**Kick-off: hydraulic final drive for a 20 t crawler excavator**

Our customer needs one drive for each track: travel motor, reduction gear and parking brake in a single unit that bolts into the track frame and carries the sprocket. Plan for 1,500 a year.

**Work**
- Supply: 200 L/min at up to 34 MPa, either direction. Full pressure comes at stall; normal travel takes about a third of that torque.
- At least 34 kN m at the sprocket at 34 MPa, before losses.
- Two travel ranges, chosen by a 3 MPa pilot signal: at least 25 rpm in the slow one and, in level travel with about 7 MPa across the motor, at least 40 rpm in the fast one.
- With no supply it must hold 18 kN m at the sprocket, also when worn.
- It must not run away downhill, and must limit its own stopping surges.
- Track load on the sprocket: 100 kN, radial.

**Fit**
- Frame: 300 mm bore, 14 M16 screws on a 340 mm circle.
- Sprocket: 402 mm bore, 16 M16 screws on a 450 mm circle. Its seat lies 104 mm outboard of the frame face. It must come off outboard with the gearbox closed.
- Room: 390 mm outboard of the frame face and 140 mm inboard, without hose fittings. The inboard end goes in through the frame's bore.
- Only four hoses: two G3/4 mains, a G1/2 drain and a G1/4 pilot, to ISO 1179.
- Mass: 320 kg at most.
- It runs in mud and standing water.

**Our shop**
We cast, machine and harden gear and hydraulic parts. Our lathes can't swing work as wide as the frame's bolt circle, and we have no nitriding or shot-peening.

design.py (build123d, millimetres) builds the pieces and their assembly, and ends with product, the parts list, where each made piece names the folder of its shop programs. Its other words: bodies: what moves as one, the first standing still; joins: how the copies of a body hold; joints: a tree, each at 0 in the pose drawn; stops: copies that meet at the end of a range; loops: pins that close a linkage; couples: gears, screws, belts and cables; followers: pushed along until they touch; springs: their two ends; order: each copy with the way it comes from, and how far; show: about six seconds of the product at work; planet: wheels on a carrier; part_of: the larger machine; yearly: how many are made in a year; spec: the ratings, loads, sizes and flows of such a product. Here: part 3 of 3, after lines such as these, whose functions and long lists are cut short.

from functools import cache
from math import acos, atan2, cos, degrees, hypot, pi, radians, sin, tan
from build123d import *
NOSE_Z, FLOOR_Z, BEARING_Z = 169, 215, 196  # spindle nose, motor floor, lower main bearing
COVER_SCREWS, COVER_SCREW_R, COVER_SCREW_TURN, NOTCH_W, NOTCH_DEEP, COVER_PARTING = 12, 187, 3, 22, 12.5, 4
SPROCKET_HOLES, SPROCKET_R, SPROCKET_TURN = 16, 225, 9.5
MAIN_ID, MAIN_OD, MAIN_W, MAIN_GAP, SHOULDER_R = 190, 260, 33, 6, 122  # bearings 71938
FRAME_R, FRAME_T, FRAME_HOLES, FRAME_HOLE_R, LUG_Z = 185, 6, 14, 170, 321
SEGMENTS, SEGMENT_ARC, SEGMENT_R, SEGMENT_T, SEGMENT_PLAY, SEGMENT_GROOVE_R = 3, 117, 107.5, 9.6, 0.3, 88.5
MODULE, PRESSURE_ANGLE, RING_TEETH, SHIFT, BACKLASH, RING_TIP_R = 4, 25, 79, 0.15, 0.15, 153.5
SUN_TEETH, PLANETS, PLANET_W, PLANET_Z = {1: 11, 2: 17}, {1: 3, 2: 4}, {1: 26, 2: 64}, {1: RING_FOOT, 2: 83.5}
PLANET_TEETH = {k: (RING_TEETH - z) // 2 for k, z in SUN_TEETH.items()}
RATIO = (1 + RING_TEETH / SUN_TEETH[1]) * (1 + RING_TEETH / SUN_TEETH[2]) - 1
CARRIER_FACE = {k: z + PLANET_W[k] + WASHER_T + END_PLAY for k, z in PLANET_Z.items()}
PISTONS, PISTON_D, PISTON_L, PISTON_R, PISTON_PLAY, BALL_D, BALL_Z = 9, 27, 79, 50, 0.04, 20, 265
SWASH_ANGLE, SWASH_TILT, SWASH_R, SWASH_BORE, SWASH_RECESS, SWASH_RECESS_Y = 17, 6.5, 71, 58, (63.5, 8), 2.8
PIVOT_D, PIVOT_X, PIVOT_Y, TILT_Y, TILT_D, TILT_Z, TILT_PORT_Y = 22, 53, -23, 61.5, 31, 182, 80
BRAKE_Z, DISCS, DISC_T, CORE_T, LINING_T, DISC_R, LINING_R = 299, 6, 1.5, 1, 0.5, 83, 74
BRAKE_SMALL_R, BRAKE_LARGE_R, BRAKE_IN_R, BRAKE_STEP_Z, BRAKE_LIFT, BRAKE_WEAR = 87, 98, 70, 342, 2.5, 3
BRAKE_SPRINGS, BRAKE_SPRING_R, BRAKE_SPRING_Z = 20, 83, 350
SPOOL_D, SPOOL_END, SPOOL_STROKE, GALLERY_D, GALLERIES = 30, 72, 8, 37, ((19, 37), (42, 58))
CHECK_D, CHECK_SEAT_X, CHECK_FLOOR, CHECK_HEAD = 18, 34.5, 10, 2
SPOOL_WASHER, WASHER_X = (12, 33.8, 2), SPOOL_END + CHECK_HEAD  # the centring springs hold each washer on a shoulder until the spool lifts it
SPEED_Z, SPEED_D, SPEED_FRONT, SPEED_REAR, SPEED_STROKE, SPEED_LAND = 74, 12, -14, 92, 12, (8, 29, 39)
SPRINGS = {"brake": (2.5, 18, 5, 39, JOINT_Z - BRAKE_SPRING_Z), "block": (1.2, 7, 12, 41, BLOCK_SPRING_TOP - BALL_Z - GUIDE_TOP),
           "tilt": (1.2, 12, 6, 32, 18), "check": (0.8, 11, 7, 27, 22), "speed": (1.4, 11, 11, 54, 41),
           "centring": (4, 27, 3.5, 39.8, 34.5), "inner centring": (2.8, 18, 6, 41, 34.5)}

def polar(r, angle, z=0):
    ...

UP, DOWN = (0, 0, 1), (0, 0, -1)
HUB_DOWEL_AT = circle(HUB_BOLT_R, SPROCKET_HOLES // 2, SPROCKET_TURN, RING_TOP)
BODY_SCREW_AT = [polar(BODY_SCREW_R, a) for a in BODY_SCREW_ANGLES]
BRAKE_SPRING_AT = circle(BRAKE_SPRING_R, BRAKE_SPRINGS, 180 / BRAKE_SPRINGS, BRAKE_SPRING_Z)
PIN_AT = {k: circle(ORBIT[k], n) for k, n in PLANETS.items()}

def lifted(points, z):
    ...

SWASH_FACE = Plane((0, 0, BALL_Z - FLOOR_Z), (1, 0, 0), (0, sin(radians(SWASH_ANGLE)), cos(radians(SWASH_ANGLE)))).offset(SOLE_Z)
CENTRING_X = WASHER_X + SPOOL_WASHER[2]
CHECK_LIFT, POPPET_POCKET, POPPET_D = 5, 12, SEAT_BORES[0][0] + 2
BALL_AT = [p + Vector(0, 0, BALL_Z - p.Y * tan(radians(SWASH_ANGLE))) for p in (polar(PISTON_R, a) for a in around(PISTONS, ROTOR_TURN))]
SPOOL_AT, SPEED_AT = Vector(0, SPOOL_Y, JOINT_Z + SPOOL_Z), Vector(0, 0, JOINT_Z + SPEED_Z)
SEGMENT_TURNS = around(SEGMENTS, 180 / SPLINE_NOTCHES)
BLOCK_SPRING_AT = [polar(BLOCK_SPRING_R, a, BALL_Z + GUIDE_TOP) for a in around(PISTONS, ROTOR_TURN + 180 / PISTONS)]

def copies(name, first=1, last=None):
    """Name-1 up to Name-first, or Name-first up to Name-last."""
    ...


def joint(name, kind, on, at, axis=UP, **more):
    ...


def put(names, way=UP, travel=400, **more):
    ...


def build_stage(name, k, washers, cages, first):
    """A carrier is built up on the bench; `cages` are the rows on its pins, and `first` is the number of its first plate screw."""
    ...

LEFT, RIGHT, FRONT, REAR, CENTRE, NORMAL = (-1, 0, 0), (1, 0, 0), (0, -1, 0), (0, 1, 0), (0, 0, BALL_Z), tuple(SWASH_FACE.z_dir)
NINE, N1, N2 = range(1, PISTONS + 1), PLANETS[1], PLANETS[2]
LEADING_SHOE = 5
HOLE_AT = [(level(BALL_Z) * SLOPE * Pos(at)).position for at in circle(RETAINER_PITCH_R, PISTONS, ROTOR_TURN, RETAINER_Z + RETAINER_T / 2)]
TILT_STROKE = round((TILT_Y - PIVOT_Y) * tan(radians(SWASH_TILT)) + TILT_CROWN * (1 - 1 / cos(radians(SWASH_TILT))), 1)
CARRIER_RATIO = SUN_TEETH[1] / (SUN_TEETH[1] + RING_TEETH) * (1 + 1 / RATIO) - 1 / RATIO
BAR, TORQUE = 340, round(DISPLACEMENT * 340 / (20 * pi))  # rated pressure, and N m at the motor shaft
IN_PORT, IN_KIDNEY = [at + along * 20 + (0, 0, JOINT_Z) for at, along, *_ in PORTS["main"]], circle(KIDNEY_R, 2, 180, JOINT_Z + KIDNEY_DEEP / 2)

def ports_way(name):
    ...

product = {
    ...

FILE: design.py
    "joints": [
        joint("motor", "hinge", "frame", CENTRE, after={"brake": BRAKE_LIFT, "swash": 0}), joint("drum", "hinge", "frame", (0, 0, BEARING_Z + MAIN_W)),
        joint("carrier", "hinge", "frame", (0, 0, CARRIER_FACE[1])),
        *[joint(f"first planet {k}", "hinge", "carrier", at) for k, at in enumerate(lifted(PIN_AT[1], PLANET_Z[1] + PLANET_W[1] / 2), 1)],
        *[joint(f"second planet {k}", "hinge", "frame", at) for k, at in enumerate(lifted(PIN_AT[2], PLANET_Z[2] + PLANET_W[2] / 2), 1)],
        joint("swash", "hinge", "frame", (0, PIVOT_Y, FLOOR_Z), RIGHT, range=[0, SWASH_TILT], holds_by="load"),
        joint("tilt piston", "slide", "frame", (0, TILT_Y, FLOOR_Z), range=[0, TILT_STROKE]),
        joint("guide", "slide", "motor", CENTRE),
        joint("retainer", "turn-slide", "swash", CENTRE, tuple(SWASH_FACE.y_dir), about=list(NORMAL)),
        *[joint(f"piston {k}", "slide", "motor", at) for k, at in enumerate(BALL_AT, 1)],
        *[joint(f"shoe {k}", "slide", "retainer", at, (at - Vector(CENTRE)).normalized()) if k == LEADING_SHOE else
          joint(f"shoe {k}", "turn-slide", "retainer", CENTRE, (at - Vector(CENTRE)).normalized(), about=list(NORMAL)) for k, at in enumerate(BALL_AT, 1)],
        joint("brake", "slide", "frame", (0, 0, BRAKE_STEP_Z), range=[0, BRAKE_LIFT]),
        joint("spool", "slide", "frame", SPOOL_AT, RIGHT, range=[-SPOOL_STROKE, SPOOL_STROKE]),
        *[joint(f"check {k}", "slide", "spool", SPOOL_AT - Vector(way) * 20, way, range=[0, CHECK_LIFT]) for k, way in ((1, RIGHT), (2, LEFT))],
        *[joint(f"washer {k}", "slide", "frame", SPOOL_AT + Vector(way) * WASHER_X, way, range=[0, SPOOL_STROKE]) for k, way in ((1, LEFT), (2, RIGHT))],
        joint("speed spool", "slide", "frame", SPEED_AT, REAR, range=[0, SPEED_STROKE])],
    "loops": [{"between": ["retainer", "guide"], "at": list(CENTRE), "axis": list(NORMAL)},
              *[{"between": [f"shoe {k}", f"piston {k}"], "at": list(at), "type": "ball"} for k, at in enumerate(BALL_AT, 1)]],
    "couples": [
        {"follows": "carrier", "drive": "motor", "ratio": CARRIER_RATIO, "between": ["First planet-1", "Sun shaft-1"], "planet": True},
        *[{"follows": f"first planet {k}", "drive": "motor", "ratio": (CARRIER_RATIO - 1) * SUN_TEETH[1] / PLANET_TEETH[1], "between": [f"First planet-{k}", "Sun shaft-1"], "planet": True} for k in range(1, N1 + 1)],
        *[{"follows": f"second planet {k}", "drive": "carrier", "ratio": -SUN_TEETH[2] / PLANET_TEETH[2], "between": [f"Second planet-{k}", "Second sun-1"]} for k in range(1, N2 + 1)],
        {"follows": "drum", "drive": "second planet 1", "ratio": PLANET_TEETH[2] / RING_TEETH, "between": ["Ring gear-1", "Second planet-1"]}],
    "followers": [{"joint": "tilt piston", "between": ["Tilt piston-1", "Swash plate-1"], "toward": 1},
                  *[{"joint": f"washer {k}", "between": [f"Spool washer-{k}", f"Check seat-{k}"], "toward": -1} for k in (1, 2)]],
    "stops": [{"joint": "swash", "at": a, "between": ["Swash plate-1", "Motor housing-1"]} for a in (0, SWASH_TILT)]
    + [{"joint": "brake", "at": 0, "between": ["Brake piston-1", f"Steel plate-{DISCS + 1}"]}, {"joint": "brake", "at": BRAKE_LIFT, "between": ["Brake piston-1", "Valve body-1"]},
       {"joint": "speed spool", "at": 0, "between": ["Speed spool-1", "Valve body-1"]}, {"joint": "speed spool", "at": SPEED_STROKE, "between": ["Speed spool-1", "Speed valve plug-1"]}]
    + [stop for k, s in ((1, -1), (2, 1)) for stop in ({"joint": "spool", "at": s * SPOOL_STROKE, "between": [f"Check seat-{k}", f"Spool washer-{k}"]},
                                                      {"joint": f"washer {k}", "at": SPOOL_STROKE, "between": [f"Spool washer-{k}", f"Spool cap-{k}"]},
                                                      {"joint": f"washer {k}", "at": 0, "between": [f"Spool washer-{k}", "Valve body-1"]},
                                                      {"joint": f"check {k}", "at": 0, "between": [f"Check poppet-{k}", f"Check seat-{k}"]},
                                                      {"joint": f"check {k}", "at": CHECK_LIFT, "between": [f"Check poppet-{k}", "Counterbalance spool-1"]})],
    "springs": [{"copy": f"{name.capitalize()} spring-{k}", "from": [a, list(at)], "to": [b, list(Vector(at) + Vector(way) * SPRINGS[name][4])]} for name, k, a, b, at, way in (
        *[("brake", k, "brake", "frame", at, UP) for k, at in enumerate(BRAKE_SPRING_AT, 1)], *[("block", k, "guide", "motor", at, UP) for k, at in enumerate(BLOCK_SPRING_AT, 1)],
        *[(name, k, f"washer {k}", "frame", SPOOL_AT + Vector(way) * CENTRING_X, way) for name in ("centring", "inner centring") for k, way in ((1, LEFT), (2, RIGHT))],
        *[("check", k, "spool", f"check {k}", SPOOL_AT + Vector(way) * CHECK_FLOOR, way) for k, way in ((1, LEFT), (2, RIGHT))],
        ("tilt", 1, "frame", "tilt piston", (0, TILT_Y, TILT_Z), UP), ("speed", 1, "speed spool", "frame", SPEED_AT + Vector(REAR) * SPEED_LAND[2], REAR))],
    "order": [
        put("Motor housing-1"), put("Nose plug-1", DOWN), put("Shaft seal-1"),
        {"group": "shaft", "steps": [put("Motor shaft-1"), put(["Front bearing inner ring-1", "Front bearing outer ring-1"], DOWN)]}, put("@shaft"),
        put([*copies("Pivot ball", 2), "Tilt spring-1"]), put("Tilt piston-1"), put("Swash plate-1"),
        {"group": "rotary group", "steps": [
            put("Cylinder block-1"), put(copies("Block spring", PISTONS), DOWN),
            {"group": "pistons", "steps": [put("Retainer plate-1"), *[step for k in NINE for step in (
                {"group": f"piston {k}", "steps": [put(f"Piston-{k}"), put(f"Shoe-{k}", -Vector(NORMAL), 30)]}, {"put": [f"@piston {k}"], "path": [list(HOLE_AT[k - 1] - BALL_AT[k - 1]), [0, 0, -130]]})],
                {"put": ["Ball guide-1"], "path": [list(2 * Vector(NORMAL)), [0, 0, 130]]}]}, put("@pistons", DOWN)]},
        put("@rotary group"), put("Rear bearing inner ring-1"),
        put("Steel plate-1"), *[step for k in range(1, DISCS + 1) for step in (
            {"group": f"disc {k}", "steps": [put(f"Friction plate-{k}"), put(f"Friction lining-{2 * k - 1}", DOWN), put(f"Friction lining-{2 * k}")]}, put(f"@disc {k}"), put(f"Steel plate-{k + 1}"))],
        {"group": "brake", "steps": [put("Brake piston-1"), put("Bleed orifice-1", REAR),
                                     put(["Small brake O-ring-1", "Small back-up ring-1"], DOWN), put(["Large brake O-ring-1", "Large back-up ring-1"])]}, put("@brake"),
        put([*copies("Brake spring", BRAKE_SPRINGS), "Joint O-ring-1", *copies("Oil way O-ring", 2), *copies("Body dowel", 2)]),
        {"group": "valve block", "steps": [
            put("Valve body-1"),
            {"group": "spool", "steps": [put("Counterbalance spool-1"), put("Shuttle valve-1", LEFT),
                                         *[put(f"{name}-{k}", way) for k, way in ((1, LEFT), (2, RIGHT)) for name in ("Check spring", "Check poppet", "Check seat")]]},
            put("@spool", LEFT), *[put(f"{name}-{k}", way) for k, way in ((1, LEFT), (2, RIGHT)) for name in ("Spool washer", "Centring spring", "Inner centring spring", "Cap O-ring", "Spool cap")],
            *[put(f"{name}-1", REAR) for name in ("Speed spool", "Speed spring", "Speed valve plug")], put(copies("Relief valve", 2), REAR),
            put([*copies("Main port plug", 2), *copies("Small plug", 2)], FRONT), put(["Top plug-1", "Tapping plug-1"]),
            *[put(c, way) for c, way in zip([*copies("Small plug", 3, 4), *copies("Drain plug", 2)], ports_way("gauge") + ports_way("drain"))],
            put("Rear bearing outer ring-1", DOWN), put("Valve plate dowel-1", DOWN), put("Valve plate-1", DOWN)]},
        put("@valve block"), put(copies("Body screw", len(BODY_SCREW_AT))),
        put("Floating seal rubber-1", DOWN), put("Floating seal ring-1", DOWN),
        {"group": "hub", "steps": [put("Hub-1"), put(["Main bearing inner ring-2", "Main bearing outer ring-2"]), put(["Main bearing inner ring-1", "Main bearing outer ring-1"], DOWN),
                                   put("Floating seal rubber-2"), put("Floating seal ring-2"), put([*copies("Hub dowel", len(HUB_DOWEL_AT)), "Hub O-ring-1"], DOWN),
                                   put("Ring gear-1", DOWN), put(copies("Hub bolt", SPROCKET_HOLES))]},
        put("@hub", DOWN), *[{"put": [c], "path": [list(polar(13, a)), [0, 0, -200]]} for c, a in zip(copies("Bearing segment", SEGMENTS), SEGMENT_TURNS)],
        build_stage("Second", 2, "Large thrust washer", [copies("Large needle cage", N2 + 1, 2 * N2), copies("Cage spacer", N2), copies("Large needle cage", N2)], N1 + 1),
        put("@Second stage", DOWN), put("Second sun-1", DOWN), put("Thrust plate-1", DOWN),
        build_stage("First", 1, "Thrust washer", [copies("Needle cage", N1)], 1), put("@First stage", DOWN), put("Sun shaft-1", DOWN),
        {"group": "cover", "steps": [put("End cover-1"), put(["Thrust pad-1", "Cover O-ring-1"])]}, put("@cover", DOWN),
        put([*copies("Cover screw", COVER_SCREWS), *copies("Oil plug", 2)], DOWN)],
    "spec": {"size": [484, 484, 470], "grams": 270000,
             "mates": [["Motor housing-1", f"PCD {2 * FRAME_HOLE_R}"], ["Hub-1", f"PCD {2 * SPROCKET_R}"], ["Motor housing-1", "M16"], ["Hub-1", "M16"],
                       *[["Valve body-1", port] for port in ("G3/4", "G1/2", "G1/4")]],
             "work": [{"drive": "motor", "by": "fluid", "out": "drum", "travel": 360 / RATIO, "newtons": 32e6, "rated": 1000 * TORQUE}],
             "loads": [{"joint": "motor", "newton_metres": TORQUE}, {"in": "Valve body-1", "bar": BAR}, {"on": "Hub-1", "newtons": 100000, "way": list(RIGHT)}],
             "flows": [{"of": "oil", "bar": BAR, "in": list(IN_PORT[0]), "out": list(IN_KIDNEY[0]), "bore": 8,
                        "open": {"spool": SPOOL_STROKE, "check 1": CHECK_LIFT}, "shut": {"spool": 0, "check 1": 0}},
                       {"of": "oil", "bar": BAR, "in": list(IN_KIDNEY[1]), "out": list(IN_PORT[1]), "bore": 8, "open": {"spool": SPOOL_STROKE}, "shut": {"spool": 0}}]},
    "show": [{"move": {"spool": SPOOL_STROKE, "brake": BRAKE_LIFT, "check 1": CHECK_LIFT, "swash": 0}, "seconds": 0.5},
             {"move": {"motor": 1440, "swash": 0}, "seconds": 3, "steady": True},
             {"move": {"motor": 1800, "speed spool": SPEED_STROKE, "swash": SWASH_TILT}, "seconds": 0.6, "steady": True},
             {"move": {"motor": 3600, "swash": SWASH_TILT}, "seconds": 2.3, "steady": True}],
}
